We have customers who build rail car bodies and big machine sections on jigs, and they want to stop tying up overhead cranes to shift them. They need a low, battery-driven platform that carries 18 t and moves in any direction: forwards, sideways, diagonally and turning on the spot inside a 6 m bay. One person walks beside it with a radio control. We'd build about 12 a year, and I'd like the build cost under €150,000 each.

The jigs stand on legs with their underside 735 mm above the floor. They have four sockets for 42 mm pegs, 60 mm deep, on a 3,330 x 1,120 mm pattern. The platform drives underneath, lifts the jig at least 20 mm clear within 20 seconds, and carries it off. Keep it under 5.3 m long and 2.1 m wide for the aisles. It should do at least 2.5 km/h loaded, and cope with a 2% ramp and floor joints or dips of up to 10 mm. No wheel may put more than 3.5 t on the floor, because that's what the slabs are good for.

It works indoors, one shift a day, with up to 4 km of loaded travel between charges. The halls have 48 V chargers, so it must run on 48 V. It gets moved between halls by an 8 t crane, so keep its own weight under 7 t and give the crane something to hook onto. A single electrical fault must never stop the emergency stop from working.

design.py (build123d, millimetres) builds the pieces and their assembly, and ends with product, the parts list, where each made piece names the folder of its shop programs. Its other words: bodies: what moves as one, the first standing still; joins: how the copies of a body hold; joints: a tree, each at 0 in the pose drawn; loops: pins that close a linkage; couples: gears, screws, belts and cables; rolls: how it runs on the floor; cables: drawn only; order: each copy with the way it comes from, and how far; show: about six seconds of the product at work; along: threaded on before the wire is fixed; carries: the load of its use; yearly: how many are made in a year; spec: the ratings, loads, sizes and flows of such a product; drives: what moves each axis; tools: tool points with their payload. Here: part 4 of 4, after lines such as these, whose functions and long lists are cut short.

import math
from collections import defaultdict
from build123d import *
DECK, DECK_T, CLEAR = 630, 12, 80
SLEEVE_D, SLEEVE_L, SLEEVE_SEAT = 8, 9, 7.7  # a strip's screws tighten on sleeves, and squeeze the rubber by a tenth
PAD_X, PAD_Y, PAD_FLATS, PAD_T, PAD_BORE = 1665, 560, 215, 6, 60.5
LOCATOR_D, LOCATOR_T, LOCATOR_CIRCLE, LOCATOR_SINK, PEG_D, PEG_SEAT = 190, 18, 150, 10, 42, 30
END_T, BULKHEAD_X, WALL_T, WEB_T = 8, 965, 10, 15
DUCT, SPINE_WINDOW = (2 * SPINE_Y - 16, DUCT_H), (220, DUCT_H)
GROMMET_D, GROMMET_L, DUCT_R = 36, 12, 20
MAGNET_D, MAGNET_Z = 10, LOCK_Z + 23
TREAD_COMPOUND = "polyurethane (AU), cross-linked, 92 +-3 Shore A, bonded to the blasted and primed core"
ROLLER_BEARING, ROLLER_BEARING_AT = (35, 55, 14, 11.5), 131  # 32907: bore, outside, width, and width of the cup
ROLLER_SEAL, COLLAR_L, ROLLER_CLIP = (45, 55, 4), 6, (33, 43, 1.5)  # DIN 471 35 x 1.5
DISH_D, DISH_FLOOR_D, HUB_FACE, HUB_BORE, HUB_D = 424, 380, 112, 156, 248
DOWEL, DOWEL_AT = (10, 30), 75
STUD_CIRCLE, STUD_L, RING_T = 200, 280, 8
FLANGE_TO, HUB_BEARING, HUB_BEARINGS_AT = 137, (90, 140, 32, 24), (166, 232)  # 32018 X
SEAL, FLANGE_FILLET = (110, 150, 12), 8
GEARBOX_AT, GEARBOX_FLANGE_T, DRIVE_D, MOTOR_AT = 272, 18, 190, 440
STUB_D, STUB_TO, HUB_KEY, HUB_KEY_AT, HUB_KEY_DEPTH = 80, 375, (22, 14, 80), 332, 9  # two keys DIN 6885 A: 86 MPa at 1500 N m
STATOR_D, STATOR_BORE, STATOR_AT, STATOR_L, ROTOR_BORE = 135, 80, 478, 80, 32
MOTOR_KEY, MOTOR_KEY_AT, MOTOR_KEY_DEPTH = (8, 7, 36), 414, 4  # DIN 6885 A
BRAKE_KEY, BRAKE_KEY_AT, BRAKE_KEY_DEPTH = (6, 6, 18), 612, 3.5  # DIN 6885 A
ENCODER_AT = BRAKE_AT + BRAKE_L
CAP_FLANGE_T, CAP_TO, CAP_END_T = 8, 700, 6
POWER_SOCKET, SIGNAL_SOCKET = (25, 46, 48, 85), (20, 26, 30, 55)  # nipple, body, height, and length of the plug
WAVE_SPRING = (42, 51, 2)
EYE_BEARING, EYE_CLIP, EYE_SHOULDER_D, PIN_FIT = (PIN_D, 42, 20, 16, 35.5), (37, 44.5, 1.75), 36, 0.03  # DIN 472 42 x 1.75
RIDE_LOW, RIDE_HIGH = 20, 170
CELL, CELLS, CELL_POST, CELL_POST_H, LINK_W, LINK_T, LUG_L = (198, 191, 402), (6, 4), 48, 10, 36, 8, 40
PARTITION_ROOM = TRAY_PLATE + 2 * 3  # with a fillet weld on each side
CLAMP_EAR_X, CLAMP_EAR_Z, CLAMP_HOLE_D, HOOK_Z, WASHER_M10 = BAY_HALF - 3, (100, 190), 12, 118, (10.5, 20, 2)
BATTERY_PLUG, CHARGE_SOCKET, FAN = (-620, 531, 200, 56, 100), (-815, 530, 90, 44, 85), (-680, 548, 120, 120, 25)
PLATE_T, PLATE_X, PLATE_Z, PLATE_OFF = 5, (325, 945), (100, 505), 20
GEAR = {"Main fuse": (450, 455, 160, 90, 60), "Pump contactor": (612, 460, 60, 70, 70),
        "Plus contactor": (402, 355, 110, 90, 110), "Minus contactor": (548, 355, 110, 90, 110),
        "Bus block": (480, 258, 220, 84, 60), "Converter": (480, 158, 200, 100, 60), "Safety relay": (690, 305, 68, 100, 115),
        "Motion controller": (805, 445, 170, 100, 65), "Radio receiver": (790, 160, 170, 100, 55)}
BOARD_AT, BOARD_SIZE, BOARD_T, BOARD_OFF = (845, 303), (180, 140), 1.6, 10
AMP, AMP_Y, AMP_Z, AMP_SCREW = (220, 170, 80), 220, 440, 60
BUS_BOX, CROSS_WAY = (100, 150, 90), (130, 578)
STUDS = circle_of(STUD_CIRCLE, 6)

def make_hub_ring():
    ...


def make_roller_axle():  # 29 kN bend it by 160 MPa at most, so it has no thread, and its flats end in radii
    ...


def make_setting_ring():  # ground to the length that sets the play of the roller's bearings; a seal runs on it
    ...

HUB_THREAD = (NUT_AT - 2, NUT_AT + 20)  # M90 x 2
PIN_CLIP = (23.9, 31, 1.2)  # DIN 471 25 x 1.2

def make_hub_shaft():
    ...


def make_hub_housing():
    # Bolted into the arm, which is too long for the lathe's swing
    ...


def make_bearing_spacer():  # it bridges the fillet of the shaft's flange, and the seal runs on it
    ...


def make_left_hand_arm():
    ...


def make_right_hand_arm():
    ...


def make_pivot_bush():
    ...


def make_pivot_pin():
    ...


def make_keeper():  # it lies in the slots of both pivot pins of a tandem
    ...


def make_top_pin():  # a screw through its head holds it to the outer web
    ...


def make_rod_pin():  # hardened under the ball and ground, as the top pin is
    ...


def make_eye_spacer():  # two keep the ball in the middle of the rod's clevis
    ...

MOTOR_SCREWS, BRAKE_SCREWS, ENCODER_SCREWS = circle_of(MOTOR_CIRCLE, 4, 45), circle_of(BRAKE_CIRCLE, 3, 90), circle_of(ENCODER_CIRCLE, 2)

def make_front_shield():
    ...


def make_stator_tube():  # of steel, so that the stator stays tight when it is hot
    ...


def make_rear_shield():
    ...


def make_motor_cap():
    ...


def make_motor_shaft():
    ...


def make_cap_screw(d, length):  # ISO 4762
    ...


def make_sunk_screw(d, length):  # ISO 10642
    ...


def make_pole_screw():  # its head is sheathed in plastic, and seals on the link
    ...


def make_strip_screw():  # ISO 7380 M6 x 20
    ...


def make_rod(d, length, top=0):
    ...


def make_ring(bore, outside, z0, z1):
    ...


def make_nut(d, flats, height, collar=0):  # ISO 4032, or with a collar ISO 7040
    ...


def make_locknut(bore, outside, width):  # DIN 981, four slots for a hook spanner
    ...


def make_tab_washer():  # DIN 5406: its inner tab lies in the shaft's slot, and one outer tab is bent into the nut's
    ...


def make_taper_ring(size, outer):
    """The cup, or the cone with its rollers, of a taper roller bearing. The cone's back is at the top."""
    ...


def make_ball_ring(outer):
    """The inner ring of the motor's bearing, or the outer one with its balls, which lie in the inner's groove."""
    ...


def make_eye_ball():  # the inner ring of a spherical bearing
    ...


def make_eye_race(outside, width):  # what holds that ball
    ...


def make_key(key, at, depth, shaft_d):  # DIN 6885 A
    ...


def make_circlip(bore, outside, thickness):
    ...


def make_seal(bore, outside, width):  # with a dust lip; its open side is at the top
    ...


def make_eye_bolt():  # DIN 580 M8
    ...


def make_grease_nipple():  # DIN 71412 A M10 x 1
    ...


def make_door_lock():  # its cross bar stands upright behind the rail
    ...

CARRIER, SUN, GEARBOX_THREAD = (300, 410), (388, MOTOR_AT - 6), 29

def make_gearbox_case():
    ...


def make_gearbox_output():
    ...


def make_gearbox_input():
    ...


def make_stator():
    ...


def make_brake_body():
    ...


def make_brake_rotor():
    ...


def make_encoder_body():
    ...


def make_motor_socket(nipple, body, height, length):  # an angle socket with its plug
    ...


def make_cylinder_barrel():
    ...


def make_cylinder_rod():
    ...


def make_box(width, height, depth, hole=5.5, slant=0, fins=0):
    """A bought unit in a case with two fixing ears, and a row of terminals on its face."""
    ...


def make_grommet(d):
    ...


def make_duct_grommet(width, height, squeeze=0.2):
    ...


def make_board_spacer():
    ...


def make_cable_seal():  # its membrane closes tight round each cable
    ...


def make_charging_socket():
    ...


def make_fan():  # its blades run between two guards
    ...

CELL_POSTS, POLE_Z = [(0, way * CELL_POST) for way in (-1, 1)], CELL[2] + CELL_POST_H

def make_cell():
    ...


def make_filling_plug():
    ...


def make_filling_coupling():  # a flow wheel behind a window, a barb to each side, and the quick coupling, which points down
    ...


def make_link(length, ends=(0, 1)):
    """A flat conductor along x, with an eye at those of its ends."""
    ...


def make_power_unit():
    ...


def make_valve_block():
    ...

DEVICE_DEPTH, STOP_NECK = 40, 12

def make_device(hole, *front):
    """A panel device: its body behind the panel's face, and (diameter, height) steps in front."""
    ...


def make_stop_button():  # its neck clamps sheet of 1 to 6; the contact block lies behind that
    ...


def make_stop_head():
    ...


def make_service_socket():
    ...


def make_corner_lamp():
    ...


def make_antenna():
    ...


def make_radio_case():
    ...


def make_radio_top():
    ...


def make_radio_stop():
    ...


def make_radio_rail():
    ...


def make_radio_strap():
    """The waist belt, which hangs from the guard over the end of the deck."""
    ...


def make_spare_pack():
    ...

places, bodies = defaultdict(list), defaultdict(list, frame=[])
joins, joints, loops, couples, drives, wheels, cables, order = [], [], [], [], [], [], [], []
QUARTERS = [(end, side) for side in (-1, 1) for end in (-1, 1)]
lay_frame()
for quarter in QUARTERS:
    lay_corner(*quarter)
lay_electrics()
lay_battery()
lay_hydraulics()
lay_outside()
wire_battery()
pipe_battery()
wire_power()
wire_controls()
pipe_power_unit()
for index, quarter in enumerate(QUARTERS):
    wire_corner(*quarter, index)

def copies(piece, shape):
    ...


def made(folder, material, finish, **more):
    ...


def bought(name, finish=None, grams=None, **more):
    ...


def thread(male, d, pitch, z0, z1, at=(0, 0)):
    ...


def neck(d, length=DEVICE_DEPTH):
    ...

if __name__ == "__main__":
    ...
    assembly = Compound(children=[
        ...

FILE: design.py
        *copies("Roller axle", make_roller_axle()),  # Roller axle
        *copies("Setting ring", make_setting_ring()),  # Setting ring
        *copies("Hub shaft", make_hub_shaft()),  # Hub shaft
        *copies("Hub housing", make_hub_housing()),  # Hub housing
        *copies("Bearing spacer", make_bearing_spacer()),  # Bearing spacer
        *copies("Left hand arm", make_left_hand_arm()),  # Left hand arm
        *copies("Right hand arm", make_right_hand_arm()),  # Right hand arm
        *copies("Pivot bush", make_pivot_bush()),  # Pivot bush
        *copies("Pivot pin", make_pivot_pin()),  # Pivot pin
        *copies("Keeper", make_keeper()),  # Keeper
        *copies("Top pin", make_top_pin()),  # Top pin
        *copies("Rod pin", make_rod_pin()),  # Rod pin
        *copies("Eye spacer", make_eye_spacer()),  # Eye spacer
        *copies("Front shield", make_front_shield()),  # Front shield
        *copies("Stator tube", make_stator_tube()),  # Stator tube
        *copies("Rear shield", make_rear_shield()),  # Rear shield
        *copies("Motor cap", make_motor_cap()),  # Motor cap
        *copies("Motor shaft", make_motor_shaft()),  # Motor shaft
        *copies("Bright hub ring", make_hub_ring()),  # Bright hub ring
        *copies("Rim screw", make_cap_screw(10, 30)),  # Rim screw
        *copies("Tie screw", make_cap_screw(12, 140)),  # Tie screw
        *copies("Drive screw", make_cap_screw(14, 65)),  # Drive screw
        *copies("Motor screw", make_cap_screw(10, 180)),  # Motor screw
        *copies("Shield screw", make_sunk_screw(6, 25)),  # Shield screw
        *copies("Cap screw", make_cap_screw(5, 16)),  # Cap screw
        *copies("Brake screw", make_cap_screw(5, 55)),  # Brake screw
        *copies("Encoder screw", make_cap_screw(3, 8)),  # Encoder screw
        *copies("Keeper screw", make_cap_screw(10, 20)),  # Keeper screw
        *copies("Pin screw", make_cap_screw(8, 20)),  # Pin screw
        *copies("Box screw", make_cap_screw(6, 12)),  # Box screw
        *copies("Gear screw", make_cap_screw(5, 8)),  # Gear screw
        *copies("Plate screw", make_cap_screw(8, 35)),  # Plate screw
        *copies("Panel screw", make_cap_screw(8, 16)),  # Panel screw
        *copies("Tray screw", make_cap_screw(10, 35)),  # Tray screw
        *copies("Tray washer", make_ring(*WASHER_M10[:2], 0, WASHER_M10[2])),  # Tray washer
        *copies("Stop screw", make_cap_screw(8, 25)),  # Stop screw
        *copies("Skid screw", make_sunk_screw(8, 16)),  # Skid screw
        *copies("Fan screw", make_cap_screw(4, 35)),  # Fan screw
        *copies("Pole screw", make_pole_screw()),  # Pole screw
        *copies("Foot screw", make_cap_screw(10, 16)),  # Foot screw
        *copies("Locator screw", make_cap_screw(10, 25)),  # Locator screw
        *copies("Cover screw", make_sunk_screw(8, 20)),  # Cover screw
        *copies("Strip screw", make_strip_screw()),  # Strip screw
        *copies("Strip nut", make_nut(6, 10, 5.2)),  # Strip nut
        *copies("Strip sleeve", make_ring(6.2, SLEEVE_D, 0, SLEEVE_L)),  # Strip sleeve
        *copies("Wheel stud", make_rod(16, STUD_L)),  # Wheel stud
        *copies("Wheel nut", make_nut(16, 24, 14.8, 4.8)),  # Wheel nut
        *copies("Dowel", make_rod(*DOWEL, DOWEL[1])),  # Dowel
        *copies("Door pin", make_rod(8, 18, 18)),  # Door pin
        *copies("Door lock", make_door_lock()),  # Door lock
        *copies("Door magnet", make_rod(MAGNET_D, WALL_T)),  # Door magnet
        *copies("Circlip", make_circlip(*PIN_CLIP)),  # Circlip
        *copies("Eye bearing outer", make_eye_race(EYE_BEARING[1], EYE_BEARING[3])),  # Eye bearing outer
        *copies("Eye bearing inner", make_eye_ball()),  # Eye bearing inner
        *copies("Eye circlip", make_circlip(*EYE_CLIP)),  # Eye circlip
        *copies("Roller bearing cup", make_taper_ring(ROLLER_BEARING, True)),  # Roller bearing cup
        *copies("Roller bearing cone", make_taper_ring(ROLLER_BEARING, False)),  # Roller bearing cone
        *copies("Roller seal", make_seal(*ROLLER_SEAL)),  # Roller seal
        *copies("Roller circlip", make_circlip(*ROLLER_CLIP)),  # Roller circlip
        *copies("Hub bearing cup", make_taper_ring(HUB_BEARING, True)),  # Hub bearing cup
        *copies("Hub bearing cone", make_taper_ring(HUB_BEARING, False)),  # Hub bearing cone
        *copies("Hub nut", make_locknut(90, 120, 16)),  # Hub nut
        *copies("Tab washer", make_tab_washer()),  # Tab washer
        *copies("Hub seal", make_seal(*SEAL)),  # Hub seal
        *copies("Hub key", make_key(HUB_KEY, HUB_KEY_AT, HUB_KEY_DEPTH, STUB_D)),  # Hub key
        *copies("Motor key", make_key(MOTOR_KEY, MOTOR_KEY_AT, MOTOR_KEY_DEPTH, 24)),  # Motor key
        *copies("Brake key", make_key(BRAKE_KEY, BRAKE_KEY_AT, BRAKE_KEY_DEPTH, 20)),  # Brake key
        *copies("Gearbox case", make_gearbox_case()),  # Gearbox case
        *copies("Gearbox output", make_gearbox_output()),  # Gearbox output
        *copies("Gearbox input", make_gearbox_input()),  # Gearbox input
        *copies("Stator", make_stator()),  # Stator
        *copies("Rotor", make_ring(ROTOR_BORE, STATOR_BORE - 1.6, STATOR_AT, STATOR_AT + STATOR_L)),  # Rotor
        *copies("Motor bearing inner", make_ball_ring(False)),  # Motor bearing inner
        *copies("Motor bearing outer", make_ball_ring(True)),  # Motor bearing outer
        *copies("Brake body", make_brake_body()),  # Brake body
        *copies("Brake rotor", make_brake_rotor()),  # Brake rotor
        *copies("Encoder body", make_encoder_body()),  # Encoder body
        *copies("Encoder hub", make_ring(12, 22, ENCODER_AT + 0.5, ENCODER_AT + 29.9)),  # Encoder hub
        *copies("Power socket", make_motor_socket(*POWER_SOCKET)),  # Power socket
        *copies("Signal socket", make_motor_socket(*SIGNAL_SOCKET)),  # Signal socket
        *copies("Wave spring", make_ring(*WAVE_SPRING[:2], 0, WAVE_SPRING[2])),  # Wave spring
        *copies("Grease nipple", make_grease_nipple()),  # Grease nipple
        *copies("Eye bolt", make_eye_bolt()),  # Eye bolt
        *copies("Cylinder barrel", make_cylinder_barrel()),  # Cylinder barrel
        *copies("Cylinder rod", make_cylinder_rod()),  # Cylinder rod
        *copies("Cylinder ball", make_eye_ball()),  # Cylinder ball
        *copies("Servo amplifier", make_box(*AMP, 6.6, AMP_SCREW, 11)),  # Servo amplifier
        *copies("Bus box", make_box(*BUS_BOX, 6.6)),  # Bus box
        *copies("Battery plug", make_box(*BATTERY_PLUG[2:], 6.6)),  # Battery plug
        *copies("Main fuse", make_box(*GEAR["Main fuse"][2:])),  # Main fuse
        *copies("Contactor", make_box(*GEAR["Plus contactor"][2:])),  # Contactor
        *copies("Pump contactor", make_box(*GEAR["Pump contactor"][2:])),  # Pump contactor
        *copies("Bus block", make_box(*GEAR["Bus block"][2:])),  # Bus block
        *copies("Converter", make_box(*GEAR["Converter"][2:], fins=9)),  # Converter
        *copies("Safety relay", make_box(*GEAR["Safety relay"][2:])),  # Safety relay
        *copies("Motion controller", make_box(*GEAR["Motion controller"][2:])),  # Motion controller
        *copies("Radio receiver", make_box(*GEAR["Radio receiver"][2:])),  # Radio receiver
        *copies("Charging socket", make_charging_socket()),  # Charging socket
        *copies("Fan", make_fan()),  # Fan
        *copies("Grommet", make_grommet(GROMMET_D)),  # Grommet
        *copies("Duct grommet", make_duct_grommet(*DUCT)),  # Duct grommet
        *copies("Window grommet", make_duct_grommet(*SPINE_WINDOW)),  # Window grommet
        *copies("Cable seal", make_cable_seal()),  # Cable seal
        *copies("Plate spacer", make_ring(8.4, 16, 0, PLATE_OFF)),  # Plate spacer
        *copies("Board spacer", make_board_spacer()),  # Board spacer
        *copies("Cell", make_cell()),  # Cell
        *copies("Short link", make_link(CELL[1] - 2 * CELL_POST)),  # Short link
        *copies("Middle link", make_link(CELL[1] - 2 * CELL_POST + PARTITION_ROOM)),  # Middle link
        *copies("Long link", make_link(CELL[0])),  # Long link
        *copies("Pole lug", make_link(LUG_L, ends=[0])),  # Pole lug
        *copies("Filling plug", make_filling_plug()),  # Filling plug
        *copies("Filling coupling", make_filling_coupling()),  # Filling coupling
        *copies("Power unit", make_power_unit()),  # Power unit
        *copies("Valve block", make_valve_block()),  # Valve block
        *copies("Stop button", make_stop_button()),  # Stop button
        *copies("Stop button head", make_stop_head()),  # Stop button head
        *copies("Battery gauge", make_device(52, (58, 5))),  # Battery gauge
        *copies("Key switch", make_device(22, (30, 8), (18, 20))),  # Key switch
        *copies("Buzzer", make_device(22, (40, 10))),  # Buzzer
        *copies("Reset button", make_device(16, (24, 6))),  # Reset button
        *copies("Service socket", make_service_socket()),  # Service socket
        *copies("Panel lamp", make_device(8, (13, 5))),  # Panel lamp
        *copies("Corner lamp", make_corner_lamp()),  # Corner lamp
        *copies("Ring nut M52", make_ring(52, 64, -5, 0)),  # Ring nut M52
        *copies("Ring nut M22", make_ring(22, 30, -5, 0)),  # Ring nut M22
        *copies("Ring nut M16", make_ring(16, 23, -5, 0)),  # Ring nut M16
        *copies("Ring nut M8", make_ring(8, 13, -5, 0)),  # Ring nut M8
        *copies("Antenna", make_antenna()),  # Antenna
        *copies("Radio case", make_radio_case()),  # Radio case
        *copies("Radio top", make_radio_top()),  # Radio top
        *copies("Radio stop", make_radio_stop()),  # Radio stop
        *copies("Radio rail", make_radio_rail()),  # Radio rail
        *copies("Radio strap", make_radio_strap()),  # Radio strap
        *copies("Spare pack", make_spare_pack()),  # Spare pack
    ])

S355, ORANGE, DARK = "structural steel S355", "#f2500f paint", "#2b2b2d paint"
GEARBOX = "planetary gearbox, three stages, 100:1, 1500 Nm, hollow output"
MOTOR = "frameless servo motor 135x80, 48 V 2.5 kW, 8 Nm at 3000 rpm, with thermistor"
BRAKE = "spring-applied brake 12 Nm, 24 V 25 W"
ENCODER = "hollow-shaft encoder 58 mm with clamp ring, 1024 lines with index"
CYLINDER = "hydraulic cylinder 63/36x190, 160 bar, with spherical top eye GE25, rod clevis, hose-burst valve and stroke sensor"
SPHERICAL = "spherical plain bearing GE25-UK-2RS, 25x42x20, PTFE lined, sealed, 51 kN"
VALVE_BLOCK = ("levelling valve block 24 V with CAN driver: for each of four corners a check valve, proportional seat valves for lifting and for lowering "
               "(5 l/min at 5 bar, 1 A), a hand knob and a pressure sensor; one seat valve between the front corners")
STOP = "emergency stop button 22 mm, two break contacts"
RADIO_BOX = "radio remote control with two joysticks, guard and waist belt"
LIFTS = [drive["joint"] for drive in drives if "lift" in drive["joint"]]

product = {
    "name": "Omnidirectional heavy-load carrier, 18 t",
    "yearly": 12,
    "pieces": {
        "Deck end": made("deck_end", S355, ORANGE),
        "Deck middle": made("deck_middle", S355, ORANGE),
        "Outer web": made("outer_web", S355, DARK),
        "Inner web": made("inner_web", S355, DARK),
        "Pivot boss": made("pivot_boss", S355, DARK),
        "Bulkhead": made("bulkhead", S355, DARK),
        "End plate": made("end_plate", S355, ORANGE),
        "Stop pocket": made("stop_pocket", "steel DC01", ORANGE),
        "Towing block": made("towing_block", S355, DARK),
        "Spine web": made("spine_web", S355, DARK),
        "Spine rib": made("spine_rib", S355, DARK),
        "Skirt stay": made("skirt_stay", S355, DARK),
        "Divider": made("divider", S355, DARK),
        "Floor": made("floor", S355, DARK),
        "Door rail": made("door_rail", S355, ORANGE),
        "Load post": made("load_post", S355, DARK),
        "Cross member": made("cross_member", S355, DARK),
        "Cylinder lug": made("cylinder_lug", S355, DARK),
        "Eye boss": made("eye_boss", S355, DARK),
        "Ledge": made("ledge", S355, DARK),
        "Stringer": made("stringer", S355, DARK),
        "Skid": made("skid", "HDPE", "black plastic"),
        "Guide rail": made("guide_rail", S355, DARK),
        "Tray anchor": made("tray_anchor", S355, DARK),
        "Pad": made("pad", S355, "#5c514b paint"),
        "Cap seat": made("cap_seat", S355, DARK),
        "Left hand skirt": made("left_hand_skirt", "mild steel S235", ORANGE),
        "Right hand skirt": made("right_hand_skirt", "mild steel S235", ORANGE),
        "Front cover": made("front_cover", S355, ORANGE),
        "Rear cover": made("rear_cover", S355, ORANGE),
        "Middle cover": made("middle_cover", S355, ORANGE),
        "Deck cap": made("deck_cap", S355, ORANGE),
        "Vented door": made("vented_door", S355, ORANGE),
        "Panel door": made("panel_door", S355, ORANGE),
        "Plain door": made("plain_door", S355, ORANGE),
        "End strip": made("end_strip", "rubber EPDM", "black rubber"),
        "Middle strip": made("middle_strip", "rubber EPDM", "black rubber"),
        "Step strip": made("step_strip", "rubber EPDM", "black rubber"),
        "Strip clamp": made("strip_clamp", "mild steel S235", "blackened steel"),
        "Locating disc": made("locating_disc", "steel C45", "steel"),
        "Short peg": made("short_peg", "steel C45", "steel"),
        "Tall peg": made("tall_peg", "steel C45", "steel"),
        "Control panel": made("control_panel", S355, "#dfe3e6 paint"),
        "Mounting plate": made("mounting_plate", "mild steel S235", "zinc steel"),
        "Battery tray": made("battery_tray", S355, "dark grey paint"),
        "Tray end": made("tray_end", S355, "dark grey paint"),
        "Tray partition": made("tray_partition", S355, "dark grey paint"),
        "Tray front": made("tray_front", S355, "dark grey paint"),
        "Tray lug": made("tray_lug", "mild steel S235", "dark grey paint"),
        "Drip tray": made("drip_tray", "mild steel S235", DARK),
        "Drip tray end": made("drip_tray_end", "mild steel S235", DARK),
        "Foot block": made("foot_block", S355, DARK),
        "Relay board": made("relay_board", "FR4", "green plastic"),
        "Left hand disc": made("left_hand_disc", "aluminium A356", "#a9acac paint"),
        "Right hand disc": made("right_hand_disc", "aluminium A356", "#a9acac paint"),
        "Hub ring": made("hub_ring", S355, "#4b3227 paint"),
        "Tread": made("tread", "rubber", "#4a3a33 rubber", compound=TREAD_COMPOUND),
        "Roller core": made("roller_core", S355, "steel"),
        "Roller axle": made("roller_axle", "alloy steel 42CrMo4", "blackened steel"),
        "Setting ring": made("setting_ring", "alloy steel 42CrMo4", "steel"),
        "Hub shaft": made("hub_shaft", "alloy steel 42CrMo4", "blackened steel",
                          threads=[thread(True, 90, 2, *HUB_THREAD), *[thread(False, 16, 2, HUB_FACE, FLANGE_TO, at) for at in STUDS]]),
        "Hub housing": made("hub_housing", S355, "blackened steel"),
        "Bearing spacer": made("bearing_spacer", S355, "steel"),
        "Left hand arm": made("left_hand_arm", "ductile iron", "dark grey paint"),
        "Right hand arm": made("right_hand_arm", "ductile iron", "dark grey paint"),
        "Pivot bush": made("pivot_bush", "phosphor bronze", "bronze"),
        "Pivot pin": made("pivot_pin", "alloy steel 42CrMo4", "steel"),
        "Keeper": made("keeper", S355, "zinc steel"),
        "Top pin": made("top_pin", "alloy steel 42CrMo4", "steel"),
        "Rod pin": made("rod_pin", "alloy steel 42CrMo4", "steel"),
        "Eye spacer": made("eye_spacer", S355, "zinc steel"),
        "Front shield": made("front_shield", "aluminium 6061-T6", "aluminium"),
        "Stator tube": made("stator_tube", S355, "zinc steel"),
        "Rear shield": made("rear_shield", "aluminium 6061-T6", "aluminium"),
        "Motor cap": made("motor_cap", "aluminium 6061-T6", "aluminium"),
        "Motor shaft": made("motor_shaft", "steel C45", "steel"),
        "Bright hub ring": made("hub_ring", S355, "#b4b9bd paint"),
        "Rim screw": bought("ISO4762 M10x30"),
        "Tie screw": bought("ISO4762 M12x140"),
        "Drive screw": bought("ISO4762 M14x65"),
        "Motor screw": bought("ISO4762 M10x180"),
        "Shield screw": bought("ISO10642 M6x25"),
        "Cap screw": bought("ISO4762 M5x16"),
        "Brake screw": bought("ISO4762 M5x55"),
        "Encoder screw": bought("ISO4762 M3x8"),
        "Keeper screw": bought("ISO4762 M10x20"),
        "Pin screw": bought("ISO4762 M8x20"),
        "Box screw": bought("ISO4762 M6x12"),
        "Gear screw": bought("ISO4762 M5x8"),
        "Plate screw": bought("ISO4762 M8x35"),
        "Panel screw": bought("ISO4762 M8x16"),
        "Tray screw": bought("ISO4762 M10x35"),
        "Tray washer": bought("ISO7089 M10"),
        "Stop screw": bought("ISO4762 M8x25"),
        "Skid screw": bought("ISO10642 M8x16"),
        "Fan screw": bought("ISO4762 M4x35"),
        "Pole screw": bought("insulated pole bolt M10x20 for traction cells", "black plastic", 22, threads=[thread(True, 10, 1.5, 0, -20)]),
        "Foot screw": bought("ISO4762 M10x16"),
        "Locator screw": bought("ISO4762 M10x25"),
        "Cover screw": bought("ISO10642 M8x20"),
        "Strip screw": bought("ISO7380 M6x20"),
        "Strip nut": bought("ISO4032 M6"),
        "Strip sleeve": bought("spacer sleeve 6.2x8x9", "zinc steel", 1.4),
        "Wheel stud": bought("ROD M16x280"),
        "Wheel nut": bought("ISO7040 M16"),
        "Dowel": bought("ISO2338 10x30"),
        "Door pin": bought("ISO2338 8x18"),
        "Door lock": bought("quarter-turn lock, 8 mm square drive, grip 12", "zinc steel", 25),
        "Door magnet": bought("pot magnet 10x10, 25 N", "zinc steel", 6),
        "Circlip": bought("circlip DIN 471 25x1.2", "blackened steel", 2),
        "Eye bearing outer": bought(SPHERICAL, "steel", 55),
        "Eye bearing inner": bought(SPHERICAL, "chrome", 60),
        "Eye circlip": bought("circlip DIN 472 42x1.75", "blackened steel", 5),
        "Roller bearing cup": bought("taper roller bearing 32907, 35x55x14", "steel", 45),
        "Roller bearing cone": bought("taper roller bearing 32907, 35x55x14", "steel", 75),
        "Roller seal": bought("shaft seal with dust lip 45x55x4", "black rubber", 5, material="rubber NBR"),
        "Roller circlip": bought("circlip DIN 471 35x1.5", "blackened steel", 4),
        "Hub bearing cup": bought("taper roller bearing 32018 X, 90x140x32", "steel", 650),
        "Hub bearing cone": bought("taper roller bearing 32018 X, 90x140x32", "steel", 1100),
        "Hub nut": bought("bearing nut DIN 981 KM18 M90x2", "steel", 550, threads=[thread(False, 90, 2, 0, 16)]),
        "Tab washer": bought("tab washer DIN 5406 MB18", "steel", 60),
        "Hub seal": bought("shaft seal with dust lip 110x150x12", "black rubber", 130, material="rubber NBR"),
        "Hub key": bought("parallel key DIN 6885 A 22x14x80", "steel", 180),
        "Motor key": bought("parallel key DIN 6885 A 8x7x36", "steel", 15),
        "Brake key": bought("parallel key DIN 6885 A 6x6x18", "steel", 5),
        "Gearbox case": bought(GEARBOX, "dark grey paint", 17000, threads=[thread(False, 10, 1.5, MOTOR_AT, MOTOR_AT - GEARBOX_THREAD, at) for at in MOTOR_SCREWS]),
        "Gearbox output": bought(GEARBOX, "steel", 10500),
        "Gearbox input": bought(GEARBOX, "steel", 500),
        "Stator": bought(MOTOR, "copper", 5600),
        "Rotor": bought(MOTOR, "blackened steel", 2400),
        "Motor bearing inner": bought("BEARING 6205"),
        "Motor bearing outer": bought("BEARING 6205"),
        "Brake body": bought(BRAKE, "zinc steel", 1600, threads=[thread(False, 3, 0.5, ENCODER_AT, ENCODER_AT - 8, at) for at in ENCODER_SCREWS]),
        "Brake rotor": bought(BRAKE, "blackened steel", 200),
        "Encoder body": bought(ENCODER, "black plastic", 160),
        "Encoder hub": bought(ENCODER, "steel", 50),
        "Power socket": bought("keyed M40 angle socket with plug, 75 A, 150 A for 10 s, and brake pins", "chrome", 480, threads=[thread(True, 25, 1.5, 0, -CAP_END_T)]),
        "Signal socket": bought("keyed M23 angle socket with plug, 12 pins", "chrome", 140, threads=[thread(True, 20, 1.5, 0, -CAP_END_T)]),
        "Wave spring": bought("wave washer 42x51x0.5 for bearing 6205, free height 3.5, 170 N", "blackened steel", 3),
        "Grease nipple": bought("grease nipple DIN 71412 A M10x1", "zinc steel", 6, threads=[thread(True, 10, 1, 0, -5.5)]),
        "Eye bolt": bought("eye bolt DIN 580 M8", "zinc steel", 60, threads=[thread(True, 8, 1.25, 0, -13)]),
        "Cylinder barrel": bought(CYLINDER, "black paint", 5500),
        "Cylinder rod": bought(CYLINDER, "chrome", 3400),
        "Cylinder ball": bought(CYLINDER, "chrome", 60),
        "Servo amplifier": bought("servo amplifier 48 V, 60 A rated, 130 A peak for 10 s, 24 V brake output, two-channel safe torque off, IP65", "aluminium", 3200),
        "Bus box": bought("distribution box 48 V 400 A with four 100 A fuses, a CAN hub and terminals for 24 V and the stop circuit, IP65", "grey plastic", 1400),
        "Battery plug": bought("battery plug and socket 640 A with pull handle, keyed for 48 V", "blue plastic", 1500),
        "Main fuse": bought("two-pole fuse block 80 V: 630 A, with taps of 125 A, 20 A and 2 A", "white plastic", 1200),
        "Contactor": bought("sealed contactor 600 A, 1200 A for 30 s, with mirror contact and precharge resistor, coil 24 V 13 W", "black plastic", 1900),
        "Pump contactor": bought("sealed contactor 150 A, coil 24 V 8 W", "black plastic", 450),
        "Bus block": bought("covered two-pole busbar block 630 A, branch fuses 2 x 315 A and 125 A", "grey plastic", 2000),
        "Converter": bought("DC converter 48 V to 24 V 500 W", "aluminium", 1800),
        "Safety relay": bought("modular safety relay 24 V 5 W, PL e: five two-channel inputs, monitored reset, feedback loop, six outputs", "yellow plastic", 550),
        "Motion controller": bought("motion controller 24 V 15 W, CAN, with levelling loop and coil outputs", "dark grey plastic", 1000),
        "Radio receiver": bought("radio receiver 24 V 5 W, CAN, two stop contacts, input for cable control", "yellow plastic", 800),
        "Charging socket": bought("charging socket 160 A, keyed for 48 V, with two pilot and two auxiliary contacts", "blue plastic", 400),
        "Fan": bought("non-sparking fan 120x120x25, 24 V 6 W, 150 m3/h, with guards and speed signal", "black plastic", 250),
        "Grommet": bought("push-in cable grommet 36/30", "black rubber", 6, material="rubber EPDM"),
        "Duct grommet": bought("push-in cable grommet 94x150", "black rubber", 25, material="rubber EPDM"),
        "Window grommet": bought("push-in cable grommet 220x150", "black rubber", 40, material="rubber EPDM"),
        "Cable seal": bought("push-in membrane cable entry 150x94, IP65", "black rubber", 70, material="rubber EPDM"),
        "Plate spacer": bought("spacer sleeve 8.4x16x20", "zinc steel", 23),
        "Board spacer": bought("hexagon spacer M3x10, male and female", "brass", 2, threads=[thread(True, 3, 0.5, 0, -6), thread(False, 3, 0.5, BOARD_OFF, 2)]),
        "Cell": bought("lead-acid traction cell 2 V 730 Ah", "#d9d9d2 plastic", 39000,
                       threads=[thread(False, 10, 1.5, POLE_Z, POLE_Z - 15, at) for at in CELL_POSTS]),
        "Short link": bought("insulated cell link 95 mm, 630 A", "black plastic", 250),
        "Middle link": bought("insulated cell link 109 mm, 630 A", "black plastic", 280),
        "Long link": bought("insulated cell link 198 mm, 630 A", "black plastic", 450),
        "Pole lug": bought("insulated end connector M10, 150 mm2", "black plastic", 120),
        "Filling plug": bought("push-in filling plug 35 mm for traction cells, with float valve, vent and T-piece", "black plastic", 30, material="PP"),
        "Filling coupling": bought("battery watering inlet: self-closing quick coupling with filter and flow indicator", "blue plastic", 90, material="PP"),
        "Power unit": bought("hydraulic power unit 48 V 4 kW, 19 l/min, check valve, relief valve 100 bar, 20 l tank with filter", "#30507c paint", 82000),
        "Valve block": bought(VALVE_BLOCK, "aluminium", 18000),
        "Stop button": bought(STOP, "yellow plastic", 70, threads=neck(22, STOP_NECK)),
        "Stop button head": bought(STOP, "red plastic", 15),
        "Battery gauge": bought("battery gauge and hour meter 48 V, 52 mm", "dark grey plastic", 110, threads=neck(52)),
        "Key switch": bought("key switch 48 V 2 A, 22 mm", "black plastic", 60, threads=neck(22)),
        "Buzzer": bought("buzzer 24 V, 22 mm", "black plastic", 30, threads=neck(22)),
        "Reset button": bought("push button 24 V, 16 mm", "grey plastic", 20, threads=neck(16)),
        "Service socket": bought("socket for the pendant cable, with flap", "black plastic", 30, threads=neck(16)),
        "Panel lamp": bought("indicator lamp 24 V, 8 mm", "dark grey plastic", 8, threads=neck(8)),
        "Corner lamp": bought("flashing lamp 24 V 1 W, amber", "#d9480f plastic", 30, threads=neck(16, 14)),
        "Ring nut M52": bought("ring nut M52x1 for panel devices", "black plastic", 8, threads=[thread(False, 52, 1, 0, -5)]),
        "Ring nut M22": bought("ring nut M22x1 for panel devices", "black plastic", 3, threads=[thread(False, 22, 1, 0, -5)]),
        "Ring nut M16": bought("ring nut M16x1 for panel devices", "black plastic", 2, threads=[thread(False, 16, 1, 0, -5)]),
        "Ring nut M8": bought("ring nut M8x1 for panel devices", "black plastic", 1, threads=[thread(False, 8, 1, 0, -5)]),
        "Antenna": bought("flush antenna 433 MHz", "#f2500f plastic", 200),
        "Radio case": bought(RADIO_BOX, "#f0481a plastic", 1300),
        "Radio top": bought(RADIO_BOX, "black plastic", 600),
        "Radio stop": bought(RADIO_BOX, "red plastic", 15),
        "Radio rail": bought(RADIO_BOX, "aluminium", 50),
        "Radio strap": bought(RADIO_BOX, "black fabric", 120, material="fabric"),
        "Spare pack": bought("spare battery pack of the radio box, 6 V", "#e8281a plastic", 200),
    },
    "bodies": dict(bodies),
    "joins": joins,
    "joints": joints,
    "loops": loops,
    "couples": couples,
    "drives": drives,
    "rolls": {"along": [-1, 0, 0], "wheels": wheels},
    "tools": [{"on": f"Locating disc-{k + 1}", "at": [end * PAD_X, side * PAD_Y, DECK + PAD_T + LOCATOR_T], "payload_kg": 4500} for k, (end, side) in enumerate(QUARTERS)],
    "carries": [{"on": [f"Locating disc-{k + 1}" for k in range(4)], "newtons": 176600}],
    "cables": cables,
    "order": order,
    "show": [{"move": dict.fromkeys(LIFTS, RIDE_LOW), "seconds": 0.3}, {"move": {"roll": 1200}, "seconds": 1.8},
             {"move": dict.fromkeys(LIFTS, RIDE_HIGH), "seconds": 1.1}, {"move": {"roll": 0}, "seconds": 1.8}, {"move": dict.fromkeys(LIFTS, 0), "seconds": 1.2}],
    "spec": {"size": [4760, 1840, None], "grams": 6000000, "volts": 48},
}
